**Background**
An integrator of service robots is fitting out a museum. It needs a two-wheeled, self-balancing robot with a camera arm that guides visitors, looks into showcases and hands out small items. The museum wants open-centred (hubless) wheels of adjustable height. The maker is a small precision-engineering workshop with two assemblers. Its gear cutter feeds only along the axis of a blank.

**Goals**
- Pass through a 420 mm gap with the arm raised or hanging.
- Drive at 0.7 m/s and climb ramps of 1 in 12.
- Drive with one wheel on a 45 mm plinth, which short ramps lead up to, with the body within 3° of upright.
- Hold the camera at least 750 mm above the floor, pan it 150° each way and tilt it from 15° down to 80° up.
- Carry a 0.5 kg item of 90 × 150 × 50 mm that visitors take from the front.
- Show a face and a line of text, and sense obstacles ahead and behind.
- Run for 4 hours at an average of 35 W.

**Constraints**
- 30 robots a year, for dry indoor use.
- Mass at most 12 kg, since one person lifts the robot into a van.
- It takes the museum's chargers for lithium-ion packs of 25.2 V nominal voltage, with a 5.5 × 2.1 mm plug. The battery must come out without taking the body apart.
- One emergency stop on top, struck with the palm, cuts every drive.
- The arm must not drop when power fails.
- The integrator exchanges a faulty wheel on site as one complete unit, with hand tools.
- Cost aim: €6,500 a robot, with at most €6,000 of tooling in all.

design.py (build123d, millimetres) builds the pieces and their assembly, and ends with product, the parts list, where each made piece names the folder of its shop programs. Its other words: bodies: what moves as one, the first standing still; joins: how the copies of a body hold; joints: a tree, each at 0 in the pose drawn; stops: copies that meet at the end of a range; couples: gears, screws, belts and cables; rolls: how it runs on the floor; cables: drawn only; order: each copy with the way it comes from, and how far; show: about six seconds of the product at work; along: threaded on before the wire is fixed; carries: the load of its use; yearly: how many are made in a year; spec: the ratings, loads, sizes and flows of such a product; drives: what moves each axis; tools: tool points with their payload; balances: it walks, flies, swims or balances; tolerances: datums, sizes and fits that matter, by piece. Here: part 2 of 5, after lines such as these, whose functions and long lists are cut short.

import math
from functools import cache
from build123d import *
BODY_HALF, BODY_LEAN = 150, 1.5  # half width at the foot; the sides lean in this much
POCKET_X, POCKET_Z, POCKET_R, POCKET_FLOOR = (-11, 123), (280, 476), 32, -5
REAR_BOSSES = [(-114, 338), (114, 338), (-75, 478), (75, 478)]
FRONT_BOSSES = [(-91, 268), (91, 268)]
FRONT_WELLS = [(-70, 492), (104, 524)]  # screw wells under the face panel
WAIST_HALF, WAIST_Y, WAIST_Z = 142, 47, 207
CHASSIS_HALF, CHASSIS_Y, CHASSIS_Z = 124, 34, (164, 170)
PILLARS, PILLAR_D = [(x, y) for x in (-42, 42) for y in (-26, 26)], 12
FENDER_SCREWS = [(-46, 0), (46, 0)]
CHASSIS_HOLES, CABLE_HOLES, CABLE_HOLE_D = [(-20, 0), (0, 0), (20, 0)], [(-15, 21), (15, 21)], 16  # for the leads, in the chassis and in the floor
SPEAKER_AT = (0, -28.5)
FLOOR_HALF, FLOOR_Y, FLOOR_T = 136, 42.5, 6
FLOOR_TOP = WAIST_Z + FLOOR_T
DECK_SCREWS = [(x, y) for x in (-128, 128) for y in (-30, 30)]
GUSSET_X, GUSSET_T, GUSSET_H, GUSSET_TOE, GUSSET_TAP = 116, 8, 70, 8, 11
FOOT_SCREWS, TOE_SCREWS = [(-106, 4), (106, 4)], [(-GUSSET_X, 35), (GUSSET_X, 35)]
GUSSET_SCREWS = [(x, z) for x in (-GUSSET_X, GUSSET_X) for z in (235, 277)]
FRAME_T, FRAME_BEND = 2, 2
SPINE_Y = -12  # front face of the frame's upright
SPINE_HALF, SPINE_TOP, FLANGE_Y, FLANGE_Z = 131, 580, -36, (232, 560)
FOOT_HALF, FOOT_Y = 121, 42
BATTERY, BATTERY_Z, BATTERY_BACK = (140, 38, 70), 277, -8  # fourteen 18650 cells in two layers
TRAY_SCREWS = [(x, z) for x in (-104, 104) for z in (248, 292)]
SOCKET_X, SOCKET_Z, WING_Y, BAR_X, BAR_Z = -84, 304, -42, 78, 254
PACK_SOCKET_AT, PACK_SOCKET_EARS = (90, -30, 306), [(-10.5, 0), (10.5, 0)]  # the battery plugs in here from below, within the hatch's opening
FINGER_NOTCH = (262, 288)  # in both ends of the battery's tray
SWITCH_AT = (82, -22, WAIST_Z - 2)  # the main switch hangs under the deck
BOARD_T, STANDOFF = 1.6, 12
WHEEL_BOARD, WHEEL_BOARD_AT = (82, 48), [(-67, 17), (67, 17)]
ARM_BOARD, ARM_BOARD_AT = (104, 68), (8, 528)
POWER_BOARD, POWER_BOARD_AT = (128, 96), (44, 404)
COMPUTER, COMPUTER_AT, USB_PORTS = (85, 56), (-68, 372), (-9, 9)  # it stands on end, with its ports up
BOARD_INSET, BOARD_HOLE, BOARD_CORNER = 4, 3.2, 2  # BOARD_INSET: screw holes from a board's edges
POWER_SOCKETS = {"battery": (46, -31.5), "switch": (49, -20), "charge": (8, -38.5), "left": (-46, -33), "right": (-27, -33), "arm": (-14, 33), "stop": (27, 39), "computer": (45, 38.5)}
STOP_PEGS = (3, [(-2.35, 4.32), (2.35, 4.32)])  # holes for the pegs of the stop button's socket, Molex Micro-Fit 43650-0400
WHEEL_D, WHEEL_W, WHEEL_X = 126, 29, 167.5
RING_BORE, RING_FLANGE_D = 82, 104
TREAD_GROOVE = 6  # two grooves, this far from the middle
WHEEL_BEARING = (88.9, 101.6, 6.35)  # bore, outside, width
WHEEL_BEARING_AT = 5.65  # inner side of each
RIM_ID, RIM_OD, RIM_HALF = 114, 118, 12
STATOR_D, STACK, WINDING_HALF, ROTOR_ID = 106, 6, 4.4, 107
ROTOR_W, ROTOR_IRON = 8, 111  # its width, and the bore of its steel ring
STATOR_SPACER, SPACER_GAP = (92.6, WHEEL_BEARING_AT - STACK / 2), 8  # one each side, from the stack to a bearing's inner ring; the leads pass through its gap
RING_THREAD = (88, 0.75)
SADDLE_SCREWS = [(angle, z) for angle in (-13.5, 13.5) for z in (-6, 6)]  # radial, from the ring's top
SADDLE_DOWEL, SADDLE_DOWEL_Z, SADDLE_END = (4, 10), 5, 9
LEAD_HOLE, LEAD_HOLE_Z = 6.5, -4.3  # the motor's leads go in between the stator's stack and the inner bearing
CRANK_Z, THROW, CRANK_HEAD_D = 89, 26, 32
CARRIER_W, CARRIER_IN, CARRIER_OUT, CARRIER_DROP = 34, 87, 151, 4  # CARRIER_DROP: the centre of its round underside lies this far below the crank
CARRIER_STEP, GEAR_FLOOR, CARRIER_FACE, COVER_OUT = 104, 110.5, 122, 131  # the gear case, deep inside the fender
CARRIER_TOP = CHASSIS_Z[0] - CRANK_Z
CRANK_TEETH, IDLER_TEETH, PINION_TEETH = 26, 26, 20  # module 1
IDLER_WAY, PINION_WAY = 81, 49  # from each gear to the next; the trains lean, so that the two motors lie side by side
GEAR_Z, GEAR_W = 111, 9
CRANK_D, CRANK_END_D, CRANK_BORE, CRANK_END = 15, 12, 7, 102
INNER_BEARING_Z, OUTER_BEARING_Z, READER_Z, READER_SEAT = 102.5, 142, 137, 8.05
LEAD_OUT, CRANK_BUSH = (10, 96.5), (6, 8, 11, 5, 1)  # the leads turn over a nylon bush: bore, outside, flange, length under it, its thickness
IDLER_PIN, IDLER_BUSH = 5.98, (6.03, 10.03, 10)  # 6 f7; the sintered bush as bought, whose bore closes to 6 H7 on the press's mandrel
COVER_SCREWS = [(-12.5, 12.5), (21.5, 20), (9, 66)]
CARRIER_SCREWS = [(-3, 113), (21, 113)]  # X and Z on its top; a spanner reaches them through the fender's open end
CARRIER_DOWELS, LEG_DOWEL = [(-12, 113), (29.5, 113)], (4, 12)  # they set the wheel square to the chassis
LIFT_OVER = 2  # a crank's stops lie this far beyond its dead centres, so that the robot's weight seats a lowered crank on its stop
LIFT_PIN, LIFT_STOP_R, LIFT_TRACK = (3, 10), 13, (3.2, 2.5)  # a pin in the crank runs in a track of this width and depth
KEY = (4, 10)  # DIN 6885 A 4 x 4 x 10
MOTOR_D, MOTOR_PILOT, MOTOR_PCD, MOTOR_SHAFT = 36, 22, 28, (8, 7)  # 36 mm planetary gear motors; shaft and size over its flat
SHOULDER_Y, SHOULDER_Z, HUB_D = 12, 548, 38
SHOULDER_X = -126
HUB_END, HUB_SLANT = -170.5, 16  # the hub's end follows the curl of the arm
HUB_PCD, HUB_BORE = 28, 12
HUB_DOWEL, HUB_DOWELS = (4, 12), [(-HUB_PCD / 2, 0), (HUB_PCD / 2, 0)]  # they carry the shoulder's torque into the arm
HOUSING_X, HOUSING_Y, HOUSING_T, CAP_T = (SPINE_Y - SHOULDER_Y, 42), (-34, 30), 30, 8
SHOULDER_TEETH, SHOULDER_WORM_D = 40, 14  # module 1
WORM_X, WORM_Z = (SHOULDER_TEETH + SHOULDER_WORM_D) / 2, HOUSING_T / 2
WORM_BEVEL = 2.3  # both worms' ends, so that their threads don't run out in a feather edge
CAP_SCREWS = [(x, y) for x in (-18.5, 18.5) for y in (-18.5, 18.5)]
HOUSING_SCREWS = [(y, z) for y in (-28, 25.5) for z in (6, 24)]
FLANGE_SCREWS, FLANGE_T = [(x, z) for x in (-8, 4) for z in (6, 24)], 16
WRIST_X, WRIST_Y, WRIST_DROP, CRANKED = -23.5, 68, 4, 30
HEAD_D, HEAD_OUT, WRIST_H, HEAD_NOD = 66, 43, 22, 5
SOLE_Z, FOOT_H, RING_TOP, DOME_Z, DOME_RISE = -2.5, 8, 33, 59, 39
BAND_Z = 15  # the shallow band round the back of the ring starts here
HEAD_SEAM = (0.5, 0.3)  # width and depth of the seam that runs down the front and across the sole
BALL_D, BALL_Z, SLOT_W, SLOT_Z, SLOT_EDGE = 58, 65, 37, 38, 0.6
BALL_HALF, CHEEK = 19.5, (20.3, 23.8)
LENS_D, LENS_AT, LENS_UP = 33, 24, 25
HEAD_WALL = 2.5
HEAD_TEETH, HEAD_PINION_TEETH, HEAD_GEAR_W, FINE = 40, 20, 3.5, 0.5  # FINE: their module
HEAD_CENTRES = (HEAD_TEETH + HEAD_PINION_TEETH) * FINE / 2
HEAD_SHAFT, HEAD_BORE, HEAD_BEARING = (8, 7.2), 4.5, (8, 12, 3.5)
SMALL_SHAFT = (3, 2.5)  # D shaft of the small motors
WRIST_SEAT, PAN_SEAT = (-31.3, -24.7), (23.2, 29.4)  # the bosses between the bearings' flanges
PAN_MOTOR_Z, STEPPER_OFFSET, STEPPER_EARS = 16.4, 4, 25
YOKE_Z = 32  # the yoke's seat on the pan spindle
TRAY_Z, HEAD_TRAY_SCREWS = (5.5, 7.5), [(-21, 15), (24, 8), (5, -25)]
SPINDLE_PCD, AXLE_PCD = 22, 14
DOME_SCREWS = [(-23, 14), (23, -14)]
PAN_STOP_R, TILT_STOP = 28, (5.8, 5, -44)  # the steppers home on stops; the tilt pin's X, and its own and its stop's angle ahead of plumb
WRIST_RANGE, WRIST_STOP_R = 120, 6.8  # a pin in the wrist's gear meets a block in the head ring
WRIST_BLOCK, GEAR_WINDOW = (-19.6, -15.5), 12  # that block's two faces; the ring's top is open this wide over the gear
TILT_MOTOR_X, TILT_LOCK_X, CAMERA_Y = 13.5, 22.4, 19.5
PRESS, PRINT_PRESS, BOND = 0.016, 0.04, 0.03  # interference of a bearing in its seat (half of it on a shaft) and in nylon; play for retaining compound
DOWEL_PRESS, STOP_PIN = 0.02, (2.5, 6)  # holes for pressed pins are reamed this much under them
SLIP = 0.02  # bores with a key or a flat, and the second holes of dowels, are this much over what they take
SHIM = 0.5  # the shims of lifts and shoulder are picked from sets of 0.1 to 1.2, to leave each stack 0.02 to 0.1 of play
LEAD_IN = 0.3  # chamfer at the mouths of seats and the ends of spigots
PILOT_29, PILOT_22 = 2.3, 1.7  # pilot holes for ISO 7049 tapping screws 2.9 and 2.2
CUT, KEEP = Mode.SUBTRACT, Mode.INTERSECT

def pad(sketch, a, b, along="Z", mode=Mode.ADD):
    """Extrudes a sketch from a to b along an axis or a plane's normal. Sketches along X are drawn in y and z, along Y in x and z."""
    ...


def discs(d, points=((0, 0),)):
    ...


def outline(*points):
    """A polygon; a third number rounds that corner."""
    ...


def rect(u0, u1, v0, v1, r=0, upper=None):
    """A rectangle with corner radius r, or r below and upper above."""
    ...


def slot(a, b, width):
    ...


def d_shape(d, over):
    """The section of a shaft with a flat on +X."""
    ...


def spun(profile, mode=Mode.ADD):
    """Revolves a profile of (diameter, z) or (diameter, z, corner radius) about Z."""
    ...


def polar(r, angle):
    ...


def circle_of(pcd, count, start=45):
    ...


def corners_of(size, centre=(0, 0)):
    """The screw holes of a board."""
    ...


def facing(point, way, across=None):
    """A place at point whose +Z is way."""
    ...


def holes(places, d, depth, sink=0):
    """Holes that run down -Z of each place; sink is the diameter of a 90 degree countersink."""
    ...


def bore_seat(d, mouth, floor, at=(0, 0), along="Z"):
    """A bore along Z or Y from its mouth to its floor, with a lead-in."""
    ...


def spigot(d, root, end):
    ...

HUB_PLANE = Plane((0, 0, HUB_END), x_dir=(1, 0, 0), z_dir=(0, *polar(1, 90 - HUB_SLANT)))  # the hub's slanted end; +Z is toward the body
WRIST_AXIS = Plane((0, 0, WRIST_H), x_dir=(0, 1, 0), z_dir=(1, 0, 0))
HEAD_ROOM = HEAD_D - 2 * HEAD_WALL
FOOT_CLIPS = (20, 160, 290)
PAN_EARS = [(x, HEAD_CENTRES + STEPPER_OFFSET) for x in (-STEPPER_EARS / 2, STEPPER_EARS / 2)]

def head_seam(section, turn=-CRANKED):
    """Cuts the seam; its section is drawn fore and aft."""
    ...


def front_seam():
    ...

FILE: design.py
def make_head_ring():
    deck, seat = RING_TOP - 2, HEAD_BEARING[1] - PRINT_PRESS
    with BuildPart() as p:
        spun([(HEAD_ROOM, FOOT_H), (HEAD_D, FOOT_H), (HEAD_D, RING_TOP - 0.4), (HEAD_D - 0.8, RING_TOP), (31, RING_TOP), (31, PAN_SEAT[0] + 3.8), (16, PAN_SEAT[0] + 3.8), (16, PAN_SEAT[1]),
              (seat, PAN_SEAT[1]), (seat, PAN_SEAT[0]), (16, PAN_SEAT[0]), (16, PAN_SEAT[0] + 1.8), (34, PAN_SEAT[0] + 1.8), (34, deck), (49, deck), (49, deck - 1), (HEAD_ROOM, deck - 1)])
        # the band round the back
        back = Rot(0, 0, -CRANKED) * rect(-HEAD_D, HEAD_D, -HEAD_D, 4)
        pad((discs(HEAD_D + 2) - discs(HEAD_D - 1.6)) & back, BAND_Z, RING_TOP, mode=CUT)
        head_seam(front_seam())
        # track of the pan stop's lug, broken at the back
        pad(discs(2 * PAN_STOP_R + 3) - discs(2 * PAN_STOP_R - 3) - Rot(0, 0, -CRANKED) * rect(-2, 2, -HEAD_D, 0), RING_TOP - 1.6, RING_TOP, mode=CUT)
        # wrist boss, and room for the wrist gear
        pad(discs(16), *WRIST_SEAT, WRIST_AXIS)
        pad(discs(14.4), -HEAD_D, WRIST_SEAT[0], WRIST_AXIS, CUT)
        pad(discs(seat), *WRIST_SEAT, WRIST_AXIS, CUT)
        pad(discs(23), WRIST_SEAT[1], -16.5, WRIST_AXIS, CUT)
        pad(rect(WRIST_SEAT[1], WRIST_BLOCK[0], -GEAR_WINDOW / 2, GEAR_WINDOW / 2), deck, RING_TOP, mode=CUT)
        # the wrist's stop, half a degree beyond each end of its range
        edge = 90 - (179.5 - WRIST_RANGE - math.degrees(math.asin(STOP_PIN[0] / 2 / WRIST_STOP_R)))
        block = outline((0, 0), polar(20, edge), polar(20, 180 - edge)) & discs(24) & rect(-12, 12, 0, RING_TOP - WRIST_H)
        pad(block - discs(2 * WRIST_STOP_R - 1.8), *WRIST_BLOCK, WRIST_AXIS)
        pad(slot((0, HEAD_CENTRES), (0, HEAD_CENTRES + 3), SMALL_SHAFT[0] + 1), PAN_SEAT[0], PAN_SEAT[0] + 3.8, mode=CUT)  # an open notch for the pan motor's shaft
        # posts for the tray and the pan motor
        for places, foot in ((HEAD_TRAY_SCREWS, TRAY_Z[1]), (PAN_EARS, PAN_MOTOR_Z)):
            pad(discs(5.5, places), foot, deck)
            pad(discs(PILOT_22, places), foot, foot + 7, mode=CUT)
        for angle in FOOT_CLIPS:
            pad(Rot(0, 0, angle) * rect(0, HEAD_ROOM / 2 + 0.8, -3.5, 3.5) - discs(HEAD_ROOM - 1), FOOT_H + 3, FOOT_H + 6, mode=CUT)
    return p.part


def make_head_foot():
    r = HEAD_ROOM / 2
    with BuildPart() as p:
        spun([(0, SOLE_Z), (HEAD_D + 1, SOLE_Z, 5), (HEAD_D + 1, FOOT_H - 0.5), (HEAD_D, FOOT_H), (HEAD_ROOM - 0.4, FOOT_H), (HEAD_ROOM - 0.4, SOLE_Z + 1.4, 2), (0, SOLE_Z + 1.4)])
        edge = (HEAD_D + 1) / 2 - HEAD_SEAM[1]
        head_seam(rect(-HEAD_D, HEAD_D, SOLE_Z - 1, FOOT_H) - rect(-edge, edge, SOLE_Z + HEAD_SEAM[1], FOOT_H, 5 - HEAD_SEAM[1], 0))
        for angle in FOOT_CLIPS:
            pad(Rot(0, 0, angle) * rect(0, r + 0.6, -3.4, 3.4), SOLE_Z + 3.5, FOOT_H, mode=CUT)  # frees the snap arm
            arm = outline((r - 1.2, SOLE_Z + 1), (r - 0.2, SOLE_Z + 1), (r - 0.2, FOOT_H + 2.95), (r + 0.5, FOOT_H + 3.35), (r + 0.5, FOOT_H + 3.8), (r - 0.4, FOOT_H + 5.7), (r - 1.2, FOOT_H + 5.7))
            pad(arm, -2.5, 2.5, Plane(Rot(0, 0, angle) * Location(Plane.XZ)))
    return p.part


def dome_solid(inset):
    with BuildSketch() as s:
        with Locations((0, DOME_Z)):
            Ellipse(HEAD_D / 2 - inset, DOME_RISE - inset)
        add(rect(0, HEAD_D, DOME_Z, 2 * DOME_Z), mode=KEEP)
        add(rect(0, HEAD_D / 2 - inset, RING_TOP + 0.5, DOME_Z))
    with BuildPart() as p:
        revolve(Plane.XZ * s.sketch, Axis.Z)
    return p.part


def make_dome():
    with BuildPart() as room:
        add(dome_solid(HEAD_WALL - 0.5))
        for side in (1, -1):  # ribs that shut the yoke's slots
            pad(rect(side * CHEEK[0], side * (CHEEK[1] - 1.2), -5, 5), BALL_Z + HEAD_BEARING[1] / 2 + 0.1, 2 * DOME_Z, mode=CUT)
        pad(rect(CHEEK[0], CHEEK[1] - 1.2, -1.3, 0.8), BALL_Z + SMALL_SHAFT[0] / 2 + 0.1, 2 * DOME_Z, mode=CUT)
        for x, y in DOME_SCREWS:
            pad(slot((x, y), (1.3 * x, 1.3 * y), 5.5), RING_TOP + 5, RING_TOP + 12, mode=CUT)
    with BuildPart() as p:
        add(dome_solid(0))
        add(room.part, mode=CUT)
        pad(slot((0, SLOT_Z + SLOT_W / 2), (0, 2 * DOME_Z), SLOT_W), -HEAD_D, HEAD_D, "Y", CUT)
        skin = dome_solid(0).shell()
        fillet(p.edges(Select.NEW).filter_by(lambda e: skin.distance_to(e @ 0.5) < 0.01), SLOT_EDGE)
        head_seam(front_seam(), 0)
        pad(discs(PILOT_22, DOME_SCREWS), RING_TOP + 5, RING_TOP + 11, mode=CUT)
    return p.part


def make_yoke():
    floor = RING_TOP + 0.6
    with BuildPart() as p:
        spun([(0, YOKE_Z), (29, YOKE_Z), (29, floor), (HEAD_ROOM, floor), (HEAD_ROOM, DOME_Z), (HEAD_ROOM - 3, BALL_Z + 6), (0, BALL_Z + 6)])
        with Locations((0, 0, BALL_Z)):
            with BuildPart(mode=Mode.PRIVATE) as bed:
                Sphere(BALL_D / 2 + 1.1, rotation=(0, 90, 0))
                Box(2 * CHEEK[0], HEAD_D, HEAD_D, mode=KEEP)
            add(bed.part, mode=CUT)
        pad(rect(-CHEEK[0], CHEEK[0], -HEAD_D, HEAD_D), SLOT_Z + 8, 2 * DOME_Z, mode=CUT)
        # the pan stop's lug, and the track of the tilt stop's pin
        pad(rect(-2, 2, PAN_STOP_R - 1, PAN_STOP_R + 0.9), RING_TOP - 1.2, floor)
        track = discs(BALL_D + 4) & outline((0, 0), polar(BALL_D, TILT_STOP[2] - 90), (0, -BALL_D), (BALL_D, -BALL_D), (BALL_D, 0))
        pad(Pos(0, BALL_Z) * track, TILT_STOP[0] - 1.5, TILT_STOP[0] + 1.5, "X", CUT)
        # open slots for the trunnion's bearing and the tilt motor's flats
        pad(slot((0, BALL_Z), (0, 2 * DOME_Z), HEAD_BEARING[1]), -CHEEK[1], -CHEEK[0] + 1, "X", CUT)
        pad(slot((0, BALL_Z), (0, 2 * DOME_Z), 14.2), -CHEEK[1] - 0.9, 0.8 - CHEEK[1], "X", CUT)
        flat = SMALL_SHAFT[1] - SMALL_SHAFT[0] / 2
        pad(slot((0, BALL_Z), (0, 2 * DOME_Z), SMALL_SHAFT[0] + 0.1) & rect(-5, flat, 0, 2 * DOME_Z), CHEEK[0] - 1, HEAD_D, "X", CUT)
        pad(discs(PILOT_22, [(TILT_LOCK_X, BALL_Z)]), -HEAD_D, 0, "Y", CUT)  # a screw presses the flat on its wall
        pad(rect(CHEEK[0] - 1, TILT_LOCK_X + 2.4, BALL_Z - 2.4, 2 * DOME_Z), -HEAD_D, -7, "Y", CUT)
        # cable way: from the spindle, under the ball and up the cheek
        pad(rect(-HEAD_D, -CHEEK[1], -3, 3), floor + 1.2, 2 * DOME_Z, mode=CUT)
        pad(outline((3, YOKE_Z), (-10, YOKE_Z), (-10, YOKE_Z + 1.2), (-16, floor + 1.2), (-HEAD_D / 2, floor + 1.2), (-HEAD_D / 2, floor + 12), (3, floor + 12)), -2, 2, "Y", CUT)
        pad(discs(PILOT_22, circle_of(SPINDLE_PCD, 3, 0)), YOKE_Z, YOKE_Z + 6, mode=CUT)
        for x, y in DOME_SCREWS:  # the dome's lugs slide down these slots, which go right through the cheeks
            pad(slot((x, y), (1.3 * x, 1.3 * y), 6.3), RING_TOP + 5, 2 * DOME_Z, mode=CUT)
            pad(slot((0.7 * x, 0.7 * y), (x, y), 6.3), SLOT_Z + 4, 2 * DOME_Z, mode=CUT)
        pad(discs(2.4, DOME_SCREWS), floor, RING_TOP + 5, mode=CUT)
        pad(discs(4.8, DOME_SCREWS), floor, floor + 2.2, mode=CUT)
    return p.part


BALL_SCREWS = [(8, -14.5), (8, 14.5)]  # y and z
CAMERA_SCREWS = [(-10.5, 0), (10.5, 0)]
STEPPER_HOLES = [(-STEPPER_OFFSET, z) for z in (-STEPPER_EARS / 2, STEPPER_EARS / 2)]
BALL_OPEN, LENS_WINDOW = 2 - BALL_HALF, (LENS_D - 5.2, 1)


def make_ball():
    """About its centre; the lens looks along +Y and the open side is -X."""
    with BuildPart() as room:
        Sphere(BALL_D / 2 - 2, rotation=(0, 90, 0))
        pad(rect(-BALL_D, BALL_HALF - 2, -BALL_D, CAMERA_Y), -BALL_D, BALL_D, mode=KEEP)
        pad(discs(5.5, STEPPER_HOLES), TILT_MOTOR_X, BALL_HALF, "X", CUT)
        for y, z in BALL_SCREWS:
            pad(slot((y, z), (2 * y, 2 * z), 5.5), BALL_OPEN + 1.5, BALL_OPEN + 8, "X", CUT)
    with BuildPart() as p:
        Sphere(BALL_D / 2, rotation=(0, 90, 0))
        pad(rect(BALL_OPEN, BALL_HALF, -BALL_D, LENS_AT), -BALL_D, BALL_D, mode=KEEP)
        add(room.part, mode=CUT)
        pad(discs(2.2), BALL_D / 2 - 1.5, BALL_D / 2 + 1.6, Plane((TILT_STOP[0], 0, 0), z_dir=(0, *polar(1, TILT_STOP[1] - LENS_UP - 90))))  # the tilt stop's pin
        pad(discs(LENS_D - 3), LENS_AT - 1.5, LENS_AT, "Y", CUT)
        pad(discs(15), 0, LENS_AT, "Y", CUT)
        pad(discs(2.2, CAMERA_SCREWS), 0, LENS_AT, "Y", CUT)
        pad(discs(4.2, CAMERA_SCREWS), LENS_AT - 3.2, LENS_AT, "Y", CUT)
        pad(discs(SMALL_SHAFT[0] + 0.6), 0, BALL_HALF, "X", CUT)
        pad(discs(PILOT_22, STEPPER_HOLES), TILT_MOTOR_X, BALL_HALF, "X", CUT)
        pad(discs(PILOT_22, BALL_SCREWS), BALL_OPEN, BALL_OPEN + 8, "X", CUT)
    return p.part


def make_ball_cap():
    with BuildPart() as p:
        Sphere(BALL_D / 2, rotation=(0, 90, 0))
        pad(rect(-BALL_HALF, BALL_OPEN, -BALL_D, BALL_D), -BALL_D, BALL_D, mode=KEEP)
        pad(discs(6.5, BALL_SCREWS), BALL_OPEN, BALL_OPEN + 1.5, "X")
        pad(discs(4.6, BALL_SCREWS), -BALL_HALF, BALL_OPEN, "X", CUT)
        pad(discs(2.4, BALL_SCREWS), BALL_OPEN, BALL_OPEN + 1.5, "X", CUT)
        # hollow trunnion, bedded in its bearing with epoxy
        pad(discs(9.2), -CHEEK[0], -BALL_HALF, "X")
        pad(discs(HEAD_BEARING[0] - 0.3), -CHEEK[1], -CHEEK[0], "X")
        pad(discs(HEAD_BORE), -CHEEK[1], BALL_OPEN, "X", CUT)
    return p.part


def make_lens_ring():
    with BuildPart() as p:
        spun([(LENS_D - 8, -1.5), (LENS_D - 3.2, -1.5), (LENS_D - 3.2, 0), (LENS_D, 0), (LENS_D - 1.4, 1), (LENS_D - 4.8, 1), (LENS_D - 4.8, -0.3), (LENS_D - 8, -0.3)])
    return p.part


def make_lens_window():
    with BuildPart() as p:
        pad(discs(LENS_WINDOW[0]), 0, LENS_WINDOW[1])
    return p.part


# ---------------------------------------------------------------- gears
def teeth(module, count, backlash):
    """An involute gear's outline, 20 degrees, with a tooth on +X."""
    pitch = module * count / 2
    base, root, tip = pitch * math.cos(math.radians(20)), pitch - 1.25 * module, pitch + module

    def half(r):  # half of a tooth's angle at the radius r
        slope = math.acos(min(base / r, 1))
        return math.degrees((math.pi * module / 2 - backlash) / (2 * pitch) + math.tan(math.radians(20)) - math.radians(20) - math.tan(slope) + slope)

    low, step, edges = max(base, root), 360 / count, []
    for k in range(count):
        for side in (-1, 1):
            edges.append(Edge.make_three_point_arc(*[polar(r, k * step + side * half(r)) for r in (low, pitch, tip)]))
            if low > root:
                edges.append(Edge.make_line(polar(root, k * step + side * half(low)), polar(low, k * step + side * half(low))))
        edges.append(Edge.make_line(polar(tip, k * step - half(tip)), polar(tip, k * step + half(tip))))
        edges.append(Edge.make_line(polar(root, k * step + half(low)), polar(root, (k + 1) * step - half(low))))
    return Face(Wire(edges))


def backlash(module):
    """What is taken off each tooth's thickness."""
    return 0.07 if module == FINE else 0.06


def lead_angle(module, worm_d):
    return math.degrees(math.atan(module / worm_d))


def spur(module, count, z0, z1):
    pad(teeth(module, count, backlash(module)), z0, z1)


def worm_teeth(module, count, worm_d, z0, z1):
    """A worm wheel's teeth, right-handed at the worm's lead angle; a tooth lies on +X at z = 0."""
    twist = math.degrees(1 / worm_d / (count / 2))  # degrees a millimetre
    face = Pos(0, 0, z0) * Rot(0, 0, twist * z0) * teeth(module, count, backlash(module))
    add(Solid.extrude_linear_with_rotation(face, (0, 0, z0), (0, 0, z1 - z0), twist * (z1 - z0)))


def worm_gap(module, worm_d, r):
    """Half the width of a worm's groove at the radius r."""
    return (math.pi * module / 2 + backlash(module)) / 2 + (r - worm_d / 2) * math.tan(math.radians(20))


def worm_groove(module, worm_d, length):
    """Cuts a single right-hand thread, which passes +X at z = 0."""
    lead, root, out = math.pi * module, worm_d / 2 - 1.25 * module, worm_d / 2 + 1.2 * module
    section = outline(*[(r, side * worm_gap(module, worm_d, r)) for r, side in ((root, -1), (out, -1), (out, 1), (root, 1))])
    turn = Solid.sweep((Plane.XZ * section).face(), Wire([Edge.make_helix(lead, lead, worm_d / 2)]), is_frenet=True)
    turns = math.ceil(length / 2 / lead + 0.3)
    for k in range(-turns, turns):
        add(Pos(0, 0, k * lead) * turn, mode=CUT)


def shaft_profile(*steps, bore=0, edge=LEAD_IN):
    """The profile of a shaft of (diameter, from, to) steps. Its ends and its higher shoulders are chamfered, by a step's fourth number if it has one."""
    points, sizes = [(bore, steps[0][1])], [0] + [step[0] for step in steps] + [0]
    for (d, a, b, *own), before, after in zip(steps, sizes, sizes[2:]):
        c = own[0] if own else edge
        points += [(d - 2 * c, a), (d, a + c)] if d - before > 2.4 else [(d, a)]
        points += [(d, b - c), (d - 2 * c, b)] if d - after > 2.4 else [(d, b)]
    return points + [(bore, steps[-1][2])]


def gear_bore(d, z0, z1):
    spun([(0, z0), (d + 2 * LEAD_IN, z0), (d, z0 + LEAD_IN), (d, z1 - LEAD_IN), (d + 2 * LEAD_IN, z1), (0, z1)], CUT)


# ---------------------------------------------------------------- chassis and frame
def on_chassis(points):
    """Points on the tops of both carriers, in the robot's x and y."""
    return [(side * z, side * x) for side in (1, -1) for x, z in points]


def plate_outline(blank, cuts):
    with BuildSketch() as s:
        add(blank)
        for d, places in cuts.items():
            add(discs(d, places), mode=CUT)
    return s.sketch


def chassis_outline():
    return plate_outline(rect(-CHASSIS_HALF, CHASSIS_HALF, -CHASSIS_Y, CHASSIS_Y, 3), {5.5: PILLARS + on_chassis(CARRIER_SCREWS), CABLE_HOLE_D: CHASSIS_HOLES})


def make_chassis():
    with BuildPart() as p:
        pad(chassis_outline(), 0, CHASSIS_Z[1] - CHASSIS_Z[0])
        pad(discs(3, FENDER_SCREWS), 0, 10, mode=CUT)
        for at in on_chassis(CARRIER_DOWELS):
            bore_seat(LEG_DOWEL[0] + SLIP, 0, 10, at)
    return p.part


PILLAR_L, PILLAR_TAP, PILLAR_BORE = WAIST_Z - CHASSIS_Z[1], 14, 4.2
PILLAR = shaft_profile((PILLAR_D, 0, PILLAR_L), bore=PILLAR_BORE)


def make_pillar():
    with BuildPart() as p:
        spun(PILLAR)
        pad(discs(5), 0, PILLAR_TAP, mode=CUT)
        pad(discs(5), PILLAR_L - PILLAR_TAP, PILLAR_L, mode=CUT)
    return p.part


def floor_outline():
    switch = Pos(*SWITCH_AT[:2]) * rect(-13, 13, -8.5, 8.5, 3)
    return plate_outline(rect(-FLOOR_HALF, FLOOR_HALF, -FLOOR_Y, FLOOR_Y, 9) - switch, {5.5: PILLARS, CABLE_HOLE_D: CABLE_HOLES, 20: [SPEAKER_AT]})


def make_floor_plate():
    with BuildPart() as p:
        pad(floor_outline(), 0, FLOOR_T)
        pad(discs(5, FOOT_SCREWS) + discs(4, TOE_SCREWS) + discs(3.4, DECK_SCREWS), 0, FLOOR_T, mode=CUT)
    return p.part


BEND = FRAME_BEND + FRAME_T
FRAME_WINDOWS = [(-38, -10, 323, 350), (20, 64, 456, 486), (-92, -26, 438, 469), (-26, 42, 506, 550), (68, 92, 500, 550), (-73.5, 73.5, 238.5, 315.5)]  # x0, x1, z0, z1
SPINE_POSTS = corners_of(ARM_BOARD, ARM_BOARD_AT), corners_of(POWER_BOARD, POWER_BOARD_AT) + corners_of(COMPUTER[::-1], COMPUTER_AT)  # standoffs to the front, to the rear
FOOT_POSTS = [p for at in WHEEL_BOARD_AT for p in corners_of(WHEEL_BOARD, at)]
SHOULDER_BOLTS = [(SHOULDER_X + z, SHOULDER_Z + y) for y, z in HOUSING_SCREWS]


def spine_outline():
    """The flat of the frame's upright, between its bends."""
    edge, low = SPINE_HALF - BEND, FLOOR_TOP + BEND
    right = [(FOOT_HALF, low), (FOOT_HALF, FLANGE_Z[0], 2), (edge, FLANGE_Z[0]), (edge, FLANGE_Z[1]), (edge - 2, FLANGE_Z[1], 1), (edge - 2, SPINE_TOP, 5)]
    blank = outline(*right, *[(-x, *rest) for x, *rest in right[::-1]])
    for window in FRAME_WINDOWS:
        blank -= rect(*window, 5)
    return plate_outline(blank, {3.4: REAR_BOSSES + FRONT_BOSSES, 4.2: SPINE_POSTS[0] + SPINE_POSTS[1] + TRAY_SCREWS + FRONT_WELLS, 4.5: SHOULDER_BOLTS + GUSSET_SCREWS})


def foot_outline():
    return plate_outline(rect(-FOOT_HALF, FOOT_HALF, SPINE_Y - FRAME_T + BEND, FOOT_Y, 0, 4), {5.5: FOOT_SCREWS + [p for p in PILLARS if p[1] > 0], 4.2: FOOT_POSTS, 4.5: TOE_SCREWS, CABLE_HOLE_D + 5: CABLE_HOLES})


def make_frame():
    def bend(u, v, du, dv):  # a quarter bend about u, v
        return (discs(2 * BEND, [(u, v)]) - discs(2 * FRAME_BEND, [(u, v)])) & rect(u, u + du * BEND, v, v + dv * BEND)

    with BuildPart() as p:
        pad(spine_outline(), SPINE_Y - FRAME_T, SPINE_Y, "Y")
        pad(bend(SPINE_Y + FRAME_BEND, FLOOR_TOP + BEND, -1, -1), -FOOT_HALF, FOOT_HALF, "X")
        pad(foot_outline(), FLOOR_TOP, FLOOR_TOP + FRAME_T)
        for side in (1, -1):
            pad(bend(side * (SPINE_HALF - BEND), SPINE_Y - BEND, side, 1), *FLANGE_Z)
            pad(rect(side * (SPINE_HALF - FRAME_T), side * SPINE_HALF, FLANGE_Y, SPINE_Y - BEND), *FLANGE_Z)
    return p.part


FOOT_TOP = FLOOR_TOP + FRAME_T


def gusset_outline():
    """In the robot's y and z; the heel clears the frame's bend."""
    toe, top = FOOT_TOP + GUSSET_TOE, FOOT_TOP + GUSSET_H
    return outline((SPINE_Y + 3, FOOT_TOP), (FOOT_Y - 1, FOOT_TOP), (FOOT_Y - 1, toe, 1), (TOE_SCREWS[0][1] - 7, toe, 3), (SPINE_Y + 13, top, 3), (SPINE_Y, top), (SPINE_Y, FOOT_TOP + 3))


def make_gusset():
    middle = GUSSET_T / 2
    with BuildPart() as p:
        pad(gusset_outline(), 0, GUSSET_T)
        holes([facing((TOE_SCREWS[0][1], FOOT_TOP + GUSSET_TOE, middle), (0, 1, 0))], 4.5, GUSSET_TOE)
        holes([facing((SPINE_Y, z, middle), (-1, 0, 0)) for _, z in GUSSET_SCREWS[:2]], 4, GUSSET_TAP)
    return p.part


TRAY_BACK = SPINE_Y - FRAME_T
BATTERY_FACE = BATTERY_BACK - BATTERY[1]


def make_battery_tray():
    def bay(grow):
        return rect(-BATTERY[0] / 2 - grow, BATTERY[0] / 2 + grow, BATTERY_Z - BATTERY[2] / 2 - grow, BATTERY_Z + BATTERY[2] / 2 + grow, grow)

    end, (x, y, z) = BATTERY[0] / 2, PACK_SOCKET_AT
    with BuildPart() as p:
        # the bay reaches through the frame; its floor stops short of the pocket
        pad(bay(2.3), BATTERY_FACE + 2, BATTERY_BACK - 0.5, "Y")
        pad(bay(2.3) & rect(-BODY_HALF, BODY_HALF, 0, POCKET_Z[0] + 4), BATTERY_BACK - 0.5, BATTERY_BACK + 2, "Y")
        pad(rect(-109, 109, 243, 312, 5), TRAY_BACK - 2, TRAY_BACK, "Y")
        # a wing for the charging socket, a shelf for the battery's socket, and posts for the bar
        pad(rect(SOCKET_X - 10, -end, SOCKET_Z - 10, SOCKET_Z + 10), WING_Y, WING_Y + 2, "Y")
        pad(rect(SOCKET_X - 10, -end, SOCKET_Z - 12, SOCKET_Z - 10), WING_Y, TRAY_BACK, "Y")
        pad(rect(end, x + 14, y - 8, TRAY_BACK), z, z + 6)
        for side in (1, -1):
            pad(slot((side * BAR_X, BAR_Z), (side * (BAR_X - 6), BAR_Z), 8), BATTERY_FACE, TRAY_BACK, "Y")
        pad(bay(0.3), BATTERY_FACE, BATTERY_BACK, "Y", CUT)
        pad(rect(BATTERY_FACE - 5, TRAY_BACK - 6, *FINGER_NOTCH, 5), -end - 3, end + 3, "X", CUT)
        pad(discs(8.2, [(SOCKET_X, SOCKET_Z)]), WING_Y, WING_Y + 2, "Y", CUT)
        pad(Pos(x, y) * (rect(-8.1, 8.1, -4.4, 4.4, 1) + discs(PILOT_22, PACK_SOCKET_EARS)), z, z + 6, mode=CUT)
        pad(discs(3.4, TRAY_SCREWS) + discs(8, FRONT_BOSSES), TRAY_BACK - 2, TRAY_BACK, "Y", CUT)
        pad(discs(PILOT_29, [(-BAR_X, BAR_Z), (BAR_X, BAR_Z)]), BATTERY_FACE, BATTERY_FACE + 10, "Y", CUT)
    return p.part


def bar_outline():
    return plate_outline(slot((-BAR_X, 0), (BAR_X, 0), 14), {3.2: [(-BAR_X, 0), (BAR_X, 0)]})


def make_battery_bar():
    with BuildPart() as p:
        pad(bar_outline(), 0, FRAME_T)
    return p.part

def board(size):
    with BuildPart() as p:
        pad(plate_outline(rect(-size[0] / 2, size[0] / 2, -size[1] / 2, size[1] / 2, BOARD_CORNER), {BOARD_HOLE: corners_of(size)}), 0, BOARD_T)
    return p.part


def make_wheel_board():
    return board(WHEEL_BOARD)


def make_arm_board():
    return board(ARM_BOARD)


def make_power_board():
    with BuildPart() as p:
        add(board(POWER_BOARD))
        pad(Pos(*POWER_SOCKETS["stop"]) * discs(*STOP_PEGS), 0, BOARD_T, mode=CUT)
    return p.part


# ---------------------------------------------------------------- wheels
HALF_W, BEARING_OUT = WHEEL_W / 2, WHEEL_BEARING_AT + WHEEL_BEARING[2]
RING_LIP = [(93, BEARING_OUT), (93, BEARING_OUT + 0.5), (RING_FLANGE_D, BEARING_OUT + 0.5), (RING_FLANGE_D, HALF_W - 0.4), (RING_FLANGE_D - 0.8, HALF_W)]  # bears on a bearing's inner ring
RING_RELIEF = (86.8, 1.3)
INNER_RING = [(RING_BORE + 0.8, -HALF_W), (RING_THREAD[0] - 1, -HALF_W), (RING_THREAD[0], 0.5 - HALF_W), (RING_THREAD[0], -BEARING_OUT), (RING_RELIEF[0], -BEARING_OUT), (RING_RELIEF[0], RING_RELIEF[1] - BEARING_OUT),
              (WHEEL_BEARING[0] - BOND, RING_RELIEF[1] - BEARING_OUT), (WHEEL_BEARING[0] - BOND, BEARING_OUT), *RING_LIP, (RING_BORE + 1.6, HALF_W), (RING_BORE, HALF_W - 0.8), (RING_BORE, 0.4 - HALF_W)]
RING_COVER = [(RING_THREAD[0], BEARING_OUT), *RING_LIP, (RING_THREAD[0], HALF_W)]
SPANNER_HOLES, SPANNER_D = circle_of(97, 2, 0), 2.5
COLLAR_NOSE, COLLAR_SEAT = ROTOR_W / 2 + 0.1, WHEEL_BEARING[1] + BOND  # the rotor is pushed against the outer collar's nose
COLLAR_LIP = (98.5, WINDING_HALF + 0.5, WHEEL_BEARING_AT - 0.1)  # bore, from, to; the bearings are bonded where the spacers put them, just clear of it
COLLAR = [COLLAR_LIP[:2], (ROTOR_IRON, COLLAR_LIP[1]), (ROTOR_IRON, COLLAR_NOSE), (RIM_ID - 0.84, COLLAR_NOSE), (RIM_ID - 0.04, COLLAR_NOSE + 0.4), (RIM_ID - 0.04, RIM_HALF), (RIM_OD, RIM_HALF), (RIM_OD, HALF_W - 0.4),
          (RIM_OD - 0.8, HALF_W), (RING_FLANGE_D + 1.6, HALF_W), (RING_FLANGE_D + 1, HALF_W - 0.3), (RING_FLANGE_D + 1, BEARING_OUT), (COLLAR_SEAT + 0.6, BEARING_OUT), (COLLAR_SEAT, BEARING_OUT - 0.3), (COLLAR_SEAT, COLLAR_LIP[2]), COLLAR_LIP[::2]]
STATOR_BORE = WHEEL_BEARING[0] + 0.05
RIM = [(RIM_ID + 0.6, -RIM_HALF), (RIM_OD, -RIM_HALF), (RIM_OD, RIM_HALF), (RIM_ID + 0.6, RIM_HALF), (RIM_ID, RIM_HALF - 0.3), (RIM_ID, 0.3 - RIM_HALF)]
SADDLE_SINK, TYRE_SEAT = 0.34, RIM_OD + 0.06
SADDLE_HOLE = (3.4, 7.4)  # and its countersink


def radial(r, angle=0, z=0):
    """A place in a wheel that faces outward, at this angle from the ring's top."""
    return Rot(0, 0, angle) * facing((0, r, z), (0, 1, 0))


def make_inner_ring():
    seat = WHEEL_BEARING[0] / 2
    with BuildPart() as p:
        spun(INNER_RING)
        holes([radial(seat, *at) for at in SADDLE_SCREWS], SADDLE_HOLE[0], 6, sink=SADDLE_HOLE[1])
        holes([radial(seat, z=SADDLE_DOWEL_Z)], SADDLE_DOWEL[0] + SLIP, 6)
        holes([radial(seat, z=LEAD_HOLE_Z)], LEAD_HOLE, 6)
    return p.part


def make_ring_cover():
    with BuildPart() as p:
        spun(RING_COVER)
        pad(discs(SPANNER_D, SPANNER_HOLES), BEARING_OUT, HALF_W, mode=CUT)
    return p.part


def spacer_gap():
    return rect(-SPACER_GAP / 2, SPACER_GAP / 2, -STATOR_SPACER[0] / 2 - 4, 4 - STATOR_BORE / 2)


def make_stator_spacer():
    with BuildPart() as p:
        pad(discs(STATOR_SPACER[0]) - discs(STATOR_BORE), 0, STATOR_SPACER[1])
        pad(spacer_gap(), 0, STATOR_SPACER[1], mode=CUT)
    return p.part


def make_collar():
    with BuildPart() as p:
        spun(COLLAR)
    return p.part


def make_rim():
    with BuildPart() as p:
        spun(RIM)
    return p.part


def make_tyre():
    grooves = [point for z in (-TREAD_GROOVE, TREAD_GROOVE) for point in ((WHEEL_D, z - 1), (WHEEL_D - 1.8, z - 0.5), (WHEEL_D - 1.8, z + 0.5), (WHEEL_D, z + 1))]
    with BuildPart() as p:
        spun([(TYRE_SEAT, -HALF_W), (WHEEL_D, -HALF_W, 3.4), *grooves, (WHEEL_D, HALF_W, 3.4), (TYRE_SEAT, HALF_W)])
    return p.part


# ---------------------------------------------------------------- lifts
IDLER_AT = polar((CRANK_TEETH + IDLER_TEETH) / 2, IDLER_WAY)
PINION_AT = tuple(a + b for a, b in zip(IDLER_AT, polar((IDLER_TEETH + PINION_TEETH) / 2, PINION_WAY)))
MOTOR_HOLES = [(PINION_AT[0] + x, PINION_AT[1] + y) for x, y in circle_of(MOTOR_PCD, 4)]
GEAR_POCKET_D, MOTOR_SCREW_SEAT, CARRIER_EDGE = CRANK_TEETH + 3.2, GEAR_FLOOR - 3.1, 4
CRANK_OUT, CRANK_BACK, CRANK_CLIP, SADDLE_D = WHEEL_X + 12, WHEEL_X - HALF_W, GEAR_Z - SHIM, 40
CRANK_SHOULDER, CRANK_BUSH_END = INNER_BEARING_Z + 5 + SHIM, CRANK_END + CRANK_BUSH[3] + 0.5
CRANK_STEPS = [(CRANK_END_D + PRESS / 2, CRANK_END, CRANK_SHOULDER), (CRANK_D + PRESS / 2, CRANK_SHOULDER, CRANK_CLIP - 1.1), (14.3, CRANK_CLIP - 1.1, CRANK_CLIP), (CRANK_D + PRESS / 2, CRANK_CLIP, OUTER_BEARING_Z + 5),
               (18, OUTER_BEARING_Z + 5, CRANK_BACK), (SADDLE_D, CRANK_BACK, WHEEL_X + SADDLE_END), (CRANK_HEAD_D, WHEEL_X + SADDLE_END, CRANK_OUT)]
CRANK_KEY_Z, KEY_DEPTH = GEAR_Z + 1.5 + KEY[1] / 2, 2.5
CROWN, SADDLE_TAP, SADDLE_DOWEL_DEPTH, CRANK_BORE_END = RING_BORE / 2 - THROW, 9, 7, WHEEL_X + LEAD_HOLE_Z + 2
IN_CRANK = Pos(0, -THROW, WHEEL_X)  # the wheel's place
LIFT_PINS, LIFT_PIN_DEPTH = [(-LIFT_STOP_R, 0), (LIFT_STOP_R, 0)], 5.7  # the right crank takes its pin in the first hole, the left in the second
PIN_L, PINION_LAND = 24, (10.5, GEAR_W, GEAR_W + 0.5)  # the pinion's bearing stands on this land with its inner ring
PINION_BEARING_Z = GEAR_Z + PINION_LAND[2]
MOTOR_SEAT, PILOT_DEPTH, SPIGOT_L, CARRIER_TAP, COVER_SPIGOT = MOTOR_PILOT + 0.05, 2.6, 1.5, 13, GEAR_POCKET_D - 0.04
COVER_BORES = [((24 - PRESS, OUTER_BEARING_Z + 5), (20, CARRIER_OUT)), ((16 + SLIP, PINION_BEARING_Z + 5.3), (12, PINION_BEARING_Z + 5.8))]  # seat and room of crank and pinion: diameter, floor; the pinion's bearing floats in its seat
COVER_ROOM_D, COVER_TAP = 26, 10
CARRIER_BORES = [(24, INNER_BEARING_Z + 5), (21 + SLIP, INNER_BEARING_Z), (16, CARRIER_IN + 4)]  # diameter, floor; the crank's end bearing slides into its seat


def carrier_outline():
    half = CARRIER_W / 2
    case = outline((-half, -CARRIER_DROP), (half, -CARRIER_DROP), (half, 11, 9), (35, 29, 5), (35, CARRIER_TOP, 2), (-half, CARRIER_TOP, 2))
    return discs(CARRIER_W, [(0, -CARRIER_DROP)]) + case


def carrier_nose():
    half = CARRIER_W / 2
    return discs(CARRIER_W, [(0, -CARRIER_DROP)]) + rect(-half, half, -CARRIER_DROP, half, 0, CARRIER_EDGE + 1)


def gear_pocket():
    with BuildSketch() as s:
        for at, count in (((0, 0), CRANK_TEETH), (IDLER_AT, IDLER_TEETH), (PINION_AT, PINION_TEETH)):
            add(discs(count + 3.2, [at]))
    return s.sketch


def make_carrier():
    with BuildPart() as p:
        pad(carrier_nose(), CARRIER_IN, CARRIER_STEP)
        fillet(p.edges().group_by(Axis.Z)[0], CARRIER_EDGE)
        pad(carrier_outline(), CARRIER_STEP, CARRIER_FACE)
        pad(gear_pocket(), GEAR_FLOOR, CARRIER_FACE, mode=CUT)
        for d, floor in CARRIER_BORES:
            pad(discs(d), floor, CARRIER_FACE, mode=CUT)
        bore_seat(CARRIER_BORES[1][0], CARRIER_BORES[0][1], CARRIER_BORES[1][1])
        pad(discs(IDLER_PIN - DOWEL_PRESS, [IDLER_AT]), CARRIER_STEP, GEAR_FLOOR, mode=CUT)
        # the gear motor's pilot and screws
        bore_seat(MOTOR_SEAT, CARRIER_STEP, CARRIER_STEP + PILOT_DEPTH, PINION_AT)
        pad(discs(10, [PINION_AT]) + discs(3.4, MOTOR_HOLES), CARRIER_STEP, GEAR_FLOOR, mode=CUT)
        pad(discs(6, MOTOR_HOLES), MOTOR_SCREW_SEAT, CARRIER_FACE, mode=CUT)
        pad(discs(3.4, COVER_SCREWS), CARRIER_STEP, CARRIER_FACE, mode=CUT)
        pad(discs(6, COVER_SCREWS[:1]), CARRIER_IN, CARRIER_STEP, mode=CUT)
        # from above: chassis screws, dowels and the wheel lead's way out
        for at in CARRIER_DOWELS:
            bore_seat(LEG_DOWEL[0] - DOWEL_PRESS, CARRIER_TOP, CARRIER_TOP - LEG_DOWEL[1] / 2, at, "Y")
        pad(discs(5, CARRIER_SCREWS), CARRIER_TOP - CARRIER_TAP, CARRIER_TOP, "Y", CUT)
        pad(discs(LEAD_OUT[0], [(0, LEAD_OUT[1])]), 0, CARRIER_W / 2, "Y", CUT)
    return p.part


def lift_track():
    """The lower half circle, as long as lets the pin meet its ends at the stops."""
    over = LIFT_OVER - math.degrees((LIFT_TRACK[0] - LIFT_PIN[0]) / 2 / LIFT_STOP_R)
    with BuildSketch() as s:
        SlotArc(CenterArc((0, 0), LIFT_STOP_R, 180 - over, 180 + 2 * over, mode=Mode.PRIVATE), LIFT_TRACK[0])
    return s.sketch


def make_carrier_cover():
    with BuildPart() as p:
        pad(carrier_outline(), CARRIER_FACE, COVER_OUT)
        pad(carrier_nose(), COVER_OUT, CARRIER_OUT)
        spigot(COVER_SPIGOT, CARRIER_FACE, CARRIER_FACE - SPIGOT_L)
        pad(discs(COVER_ROOM_D), CARRIER_FACE - SPIGOT_L, OUTER_BEARING_Z, mode=CUT)
        for (seat, room), mouth, at in zip(COVER_BORES, (OUTER_BEARING_Z, CARRIER_FACE), ((0, 0), PINION_AT)):
            bore_seat(seat[0], mouth, seat[1], at)
            pad(discs(room[0], [at]), seat[1], room[1], mode=CUT)
        bore_seat(IDLER_PIN + 2 * SLIP, CARRIER_FACE, COVER_OUT, IDLER_AT)
        pad(discs(3, COVER_SCREWS), CARRIER_FACE, CARRIER_FACE + COVER_TAP, mode=CUT)
        pad(discs(READER_SEAT, [(0, READER_Z)]), 0, CARRIER_W / 2, "Y", CUT)
        pad(lift_track(), CARRIER_OUT - LIFT_TRACK[1], CARRIER_OUT, mode=CUT)
    return p.part


def saddle_outline():
    """The crank's head with the two shoulders on which the wheel's inner ring lies."""
    half = CRANK_HEAD_D / 2
    return (discs(CRANK_HEAD_D) + rect(-half, half, 0, half)) & discs(RING_BORE, [(0, -THROW)])


def make_crank():
    with BuildPart() as p:
        spun(shaft_profile(*CRANK_STEPS))
        pad(discs(CRANK_BORE), CRANK_END, CRANK_BORE_END, mode=CUT)
        bore_seat(CRANK_BUSH[1], CRANK_END, CRANK_BUSH_END)
        pad(saddle_outline(), CRANK_END, CRANK_OUT, mode=KEEP)
        holes([IN_CRANK * radial(RING_BORE / 2, *at) for at in SADDLE_SCREWS], 3, SADDLE_TAP)
        holes([IN_CRANK * radial(RING_BORE / 2, z=SADDLE_DOWEL_Z)], SADDLE_DOWEL[0] - DOWEL_PRESS, SADDLE_DOWEL_DEPTH)
        holes([IN_CRANK * radial(RING_BORE / 2, z=LEAD_HOLE_Z)], CRANK_BORE + 1, CROWN + 2, sink=CRANK_BORE + 2)
        pad(discs(LIFT_PIN[0] - DOWEL_PRESS, LIFT_PINS), CRANK_BACK, CRANK_BACK + LIFT_PIN_DEPTH, mode=CUT)
        pad(keyseat(CRANK_KEY_Z), CRANK_D / 2 - KEY_DEPTH, CRANK_D, "Y", CUT)
    return p.part


def keyseat(middle):
    return slot((0, middle - (KEY[1] - KEY[0]) / 2), (0, middle + (KEY[1] - KEY[0]) / 2), KEY[0])


CRANK_HUB, CRANK_HUB_D, CRANK_KEYWAY = GEAR_W + 4, 18, CRANK_D / 2 + 1.8
SPACER = (CRANK_D + 0.1, CRANK_HUB_D, OUTER_BEARING_Z - GEAR_Z - CRANK_HUB)  # bore, outside, length
IDLER_BORE = 10


def make_crank_gear():
    with BuildPart() as p:
        spur(1, CRANK_TEETH, 0, GEAR_W)
        pad(discs(CRANK_HUB_D), GEAR_W, CRANK_HUB)
        gear_bore(CRANK_D + SLIP, 0, CRANK_HUB)
        pad(rect(0, CRANK_KEYWAY, -KEY[0] / 2, KEY[0] / 2), 0, CRANK_HUB, mode=CUT)
    return p.part


def make_crank_spacer():
    with BuildPart() as p:
        spun(shaft_profile((SPACER[1], 0, SPACER[2]), bore=SPACER[0]))
    return p.part


def make_idler():
    with BuildPart() as p:
        spur(1, IDLER_TEETH, 0, GEAR_W)
        gear_bore(IDLER_BORE, 0, GEAR_W)
    return p.part


def make_idler_pin():
    with BuildPart() as p:
        spun(shaft_profile((IDLER_PIN, 0, PIN_L)))
    return p.part


def d_bore(shaft):
    return d_shape(shaft[0] + SLIP, shaft[1] + SLIP)


def make_lift_pinion():
    with BuildPart() as p:
        spur(1, PINION_TEETH, 0, GEAR_W)
        pad(discs(PINION_LAND[0]), *PINION_LAND[1:])
        pad(d_bore(MOTOR_SHAFT), 0, PINION_LAND[2], mode=CUT)
    return p.part


# ---------------------------------------------------------------- shoulder
WHEEL_ROOM_D, WHEEL_ROOM_Z, SHOULDER_READER_Z = SHOULDER_TEETH + 4, 9, 24
WORM_SEAT, WORM_TOP, WORM_END, SHOULDER_WORM_L = HOUSING_Y[0] + 3.5, 16, HOUSING_Y[0] - FLANGE_T + 10, 22
WORM_BORES = [(24 - PRESS, WORM_SEAT + 1), (18.5, WORM_TOP), (16 - PRESS, WORM_TOP + 5), (12, HOUSING_Y[1])]  # diameter, floor; the lower bearing lies on its shim, clear of its floor, and the last bore lets an anvil back the top bearing's inner ring
SHOULDER_WORM = [(15 + PRESS / 2, WORM_END, WORM_SEAT), (17.5, WORM_SEAT, -17), (11, -17, -SHOULDER_WORM_L / 2), (SHOULDER_WORM_D + 2, -SHOULDER_WORM_L / 2, SHOULDER_WORM_L / 2, WORM_BEVEL),
                 (10.5, SHOULDER_WORM_L / 2, WORM_TOP), (8 + PRESS / 2, WORM_TOP, WORM_TOP + 5)]
SOCKET, CHIP_ROOM = 10.5, (6, 13.5)  # the broached socket, and the hole that it starts from
SHOULDER_SEAT = (32 - PRESS, 7, 28)  # diameter, depth and shoulder of the bearings' seats
CAP_HALF, CAP_SPIGOT, CAP_BORE = 23, WHEEL_ROOM_D - 0.04, 30
CAP_TAP, HOUSING_TAP, FLANGE_TAP = 6.5, 10.5, 9.5
SHAFT_D, CAP_OUT = 20, HOUSING_T + CAP_T
SHAFT_CLIP = CAP_OUT + SHIM
HUB_TIP, HUB_TAP = HUB_END - SHOULDER_X - 6, 10
SHOULDER_SHAFT = [(HUB_D, HUB_TIP, -1), (23.5, -1, 0), (SHAFT_D + PRESS / 2, 0, SHAFT_CLIP), (19, SHAFT_CLIP, SHAFT_CLIP + 1.3), (SHAFT_D + PRESS / 2, SHAFT_CLIP + 1.3, CAP_OUT + 4)]
SHAFT_PLANE = Plane(Pos(0, 0, -SHOULDER_X) * Location(HUB_PLANE))
SHOULDER_WHEEL = [(24, -8, -5), (SHOULDER_TEETH + 2, -5, 5), (29, 5, 14), (24, 14, 16 - SHIM)]
SHOULDER_KEYWAY = 12.3


def housing_outline():
    (x0, x1), (y0, y1) = HOUSING_X, HOUSING_Y
    return outline((x0, y0, 1), (x1, y0, 3), (x1, y1, 10), (x0, y1, 1))


def make_shoulder_housing():
    (x0, x1), (y0, y1) = HOUSING_X, HOUSING_Y
    with BuildPart() as p:
        pad(housing_outline(), 0, HOUSING_T)
        bore_seat(SHOULDER_SEAT[0], 0, SHOULDER_SEAT[1])
        pad(discs(SHOULDER_SEAT[2]), 0, WHEEL_ROOM_Z, mode=CUT)
        bore_seat(WHEEL_ROOM_D, HOUSING_T, WHEEL_ROOM_Z)
        for d, floor in WORM_BORES:
            pad(discs(d, [(WORM_X, WORM_Z)]), y0, floor, "Y", CUT)
        bore_seat(WORM_BORES[0][0], y0, WORM_BORES[0][1], (WORM_X, WORM_Z), "Y")
        bore_seat(WORM_BORES[2][0], WORM_TOP, WORM_BORES[2][1], (WORM_X, WORM_Z), "Y")
        pad(discs(3, CAP_SCREWS), HOUSING_T - CAP_TAP, HOUSING_T, mode=CUT)
        pad(discs(4, HOUSING_SCREWS), x0, x0 + HOUSING_TAP, "X", CUT)
        pad(discs(4, FLANGE_SCREWS), y0, y0 + FLANGE_TAP, "Y", CUT)
        pad(discs(READER_SEAT, [(0, SHOULDER_READER_Z)]), 0, y1, "Y", CUT)
    return p.part


def cap_outline():
    return rect(-CAP_HALF, CAP_HALF, -CAP_HALF, CAP_HALF, 4.5)


def make_shoulder_cap():
    with BuildPart() as p:
        pad(cap_outline(), 0, CAP_T)
        spigot(CAP_SPIGOT, 0, -SPIGOT_L)
        bore_seat(SHOULDER_SEAT[0], CAP_T, CAP_T - SHOULDER_SEAT[1])
        pad(discs(CAP_BORE) + discs(3.4, CAP_SCREWS), -SPIGOT_L, CAP_T, mode=CUT)
    return p.part


FLANGE_HOLES = [(x - WORM_X, z - WORM_Z) for x, z in FLANGE_SCREWS]
FLANGE_SEAT, FLANGE_HEADS, FLANGE_HEAD_D = (24.02, 1.5 + SHIM), (7, 2.5), (7, 8)  # FLANGE_HEADS: where the heads of the motor's and its own screws bear, from the motor


def flange_outline():
    return rect(FLANGE_HOLES[0][0] - 6, HOUSING_X[1] - WORM_X, -HOUSING_T / 2, HOUSING_T / 2, 3)


def make_motor_flange():
    """About the worm's axis; the housing lies on z = 0."""
    with BuildPart() as p:
        pad(flange_outline(), -FLANGE_T, 0)
        bore_seat(FLANGE_SEAT[0], 0, -FLANGE_SEAT[1])  # centred by the worm's bearing
        bore_seat(MOTOR_SEAT, -FLANGE_T, 0)
        pad(discs(3.4, circle_of(MOTOR_PCD, 4)) + discs(4.5, FLANGE_HOLES), -FLANGE_T, 0, mode=CUT)
        pad(discs(FLANGE_HEAD_D[0], circle_of(MOTOR_PCD, 4)), FLANGE_HEADS[0] - FLANGE_T, 0, mode=CUT)
        pad(discs(FLANGE_HEAD_D[1], FLANGE_HOLES), -FLANGE_T, FLANGE_HEADS[1] - FLANGE_T, mode=CUT)
    return p.part


def make_shoulder_shaft():
    with BuildPart() as p:
        spun(shaft_profile(*SHOULDER_SHAFT, bore=HUB_BORE))
        pad(discs(2 * HUB_D), -20, 0, SHAFT_PLANE, CUT)
        pad(discs(4, circle_of(HUB_PCD, 4)), 0, HUB_TAP, SHAFT_PLANE, CUT)
        pad(discs(HUB_DOWEL[0] - DOWEL_PRESS, HUB_DOWELS), 0, HUB_DOWEL[1] / 2, SHAFT_PLANE, CUT)
        pad(keyseat(WORM_Z), SHAFT_D / 2 - KEY_DEPTH, SHAFT_D, "X", CUT)
    return p.part


def make_shoulder_wheel():
    with BuildPart() as p:
        worm_teeth(1, SHOULDER_TEETH, SHOULDER_WORM_D, *SHOULDER_WHEEL[1][1:])
        for d, a, b in SHOULDER_WHEEL[:1] + SHOULDER_WHEEL[2:]:
            pad(discs(d), a, b)
        gear_bore(SHAFT_D + SLIP, SHOULDER_WHEEL[0][1], SHOULDER_WHEEL[-1][2])
        pad(rect(0, SHOULDER_KEYWAY, -KEY[0] / 2, KEY[0] / 2), SHOULDER_WHEEL[0][1], SHOULDER_WHEEL[-1][2], mode=CUT)
    return p.part


def make_shoulder_worm():
    with BuildPart() as p:
        spun(shaft_profile(*SHOULDER_WORM))
        worm_groove(1, SHOULDER_WORM_D, SHOULDER_WORM_L - 4)
        pad(d_bore(MOTOR_SHAFT), WORM_END, WORM_END + SOCKET, mode=CUT)
        pad(discs(CHIP_ROOM[0]), WORM_END, WORM_END + CHIP_ROOM[1], mode=CUT)
    return p.part
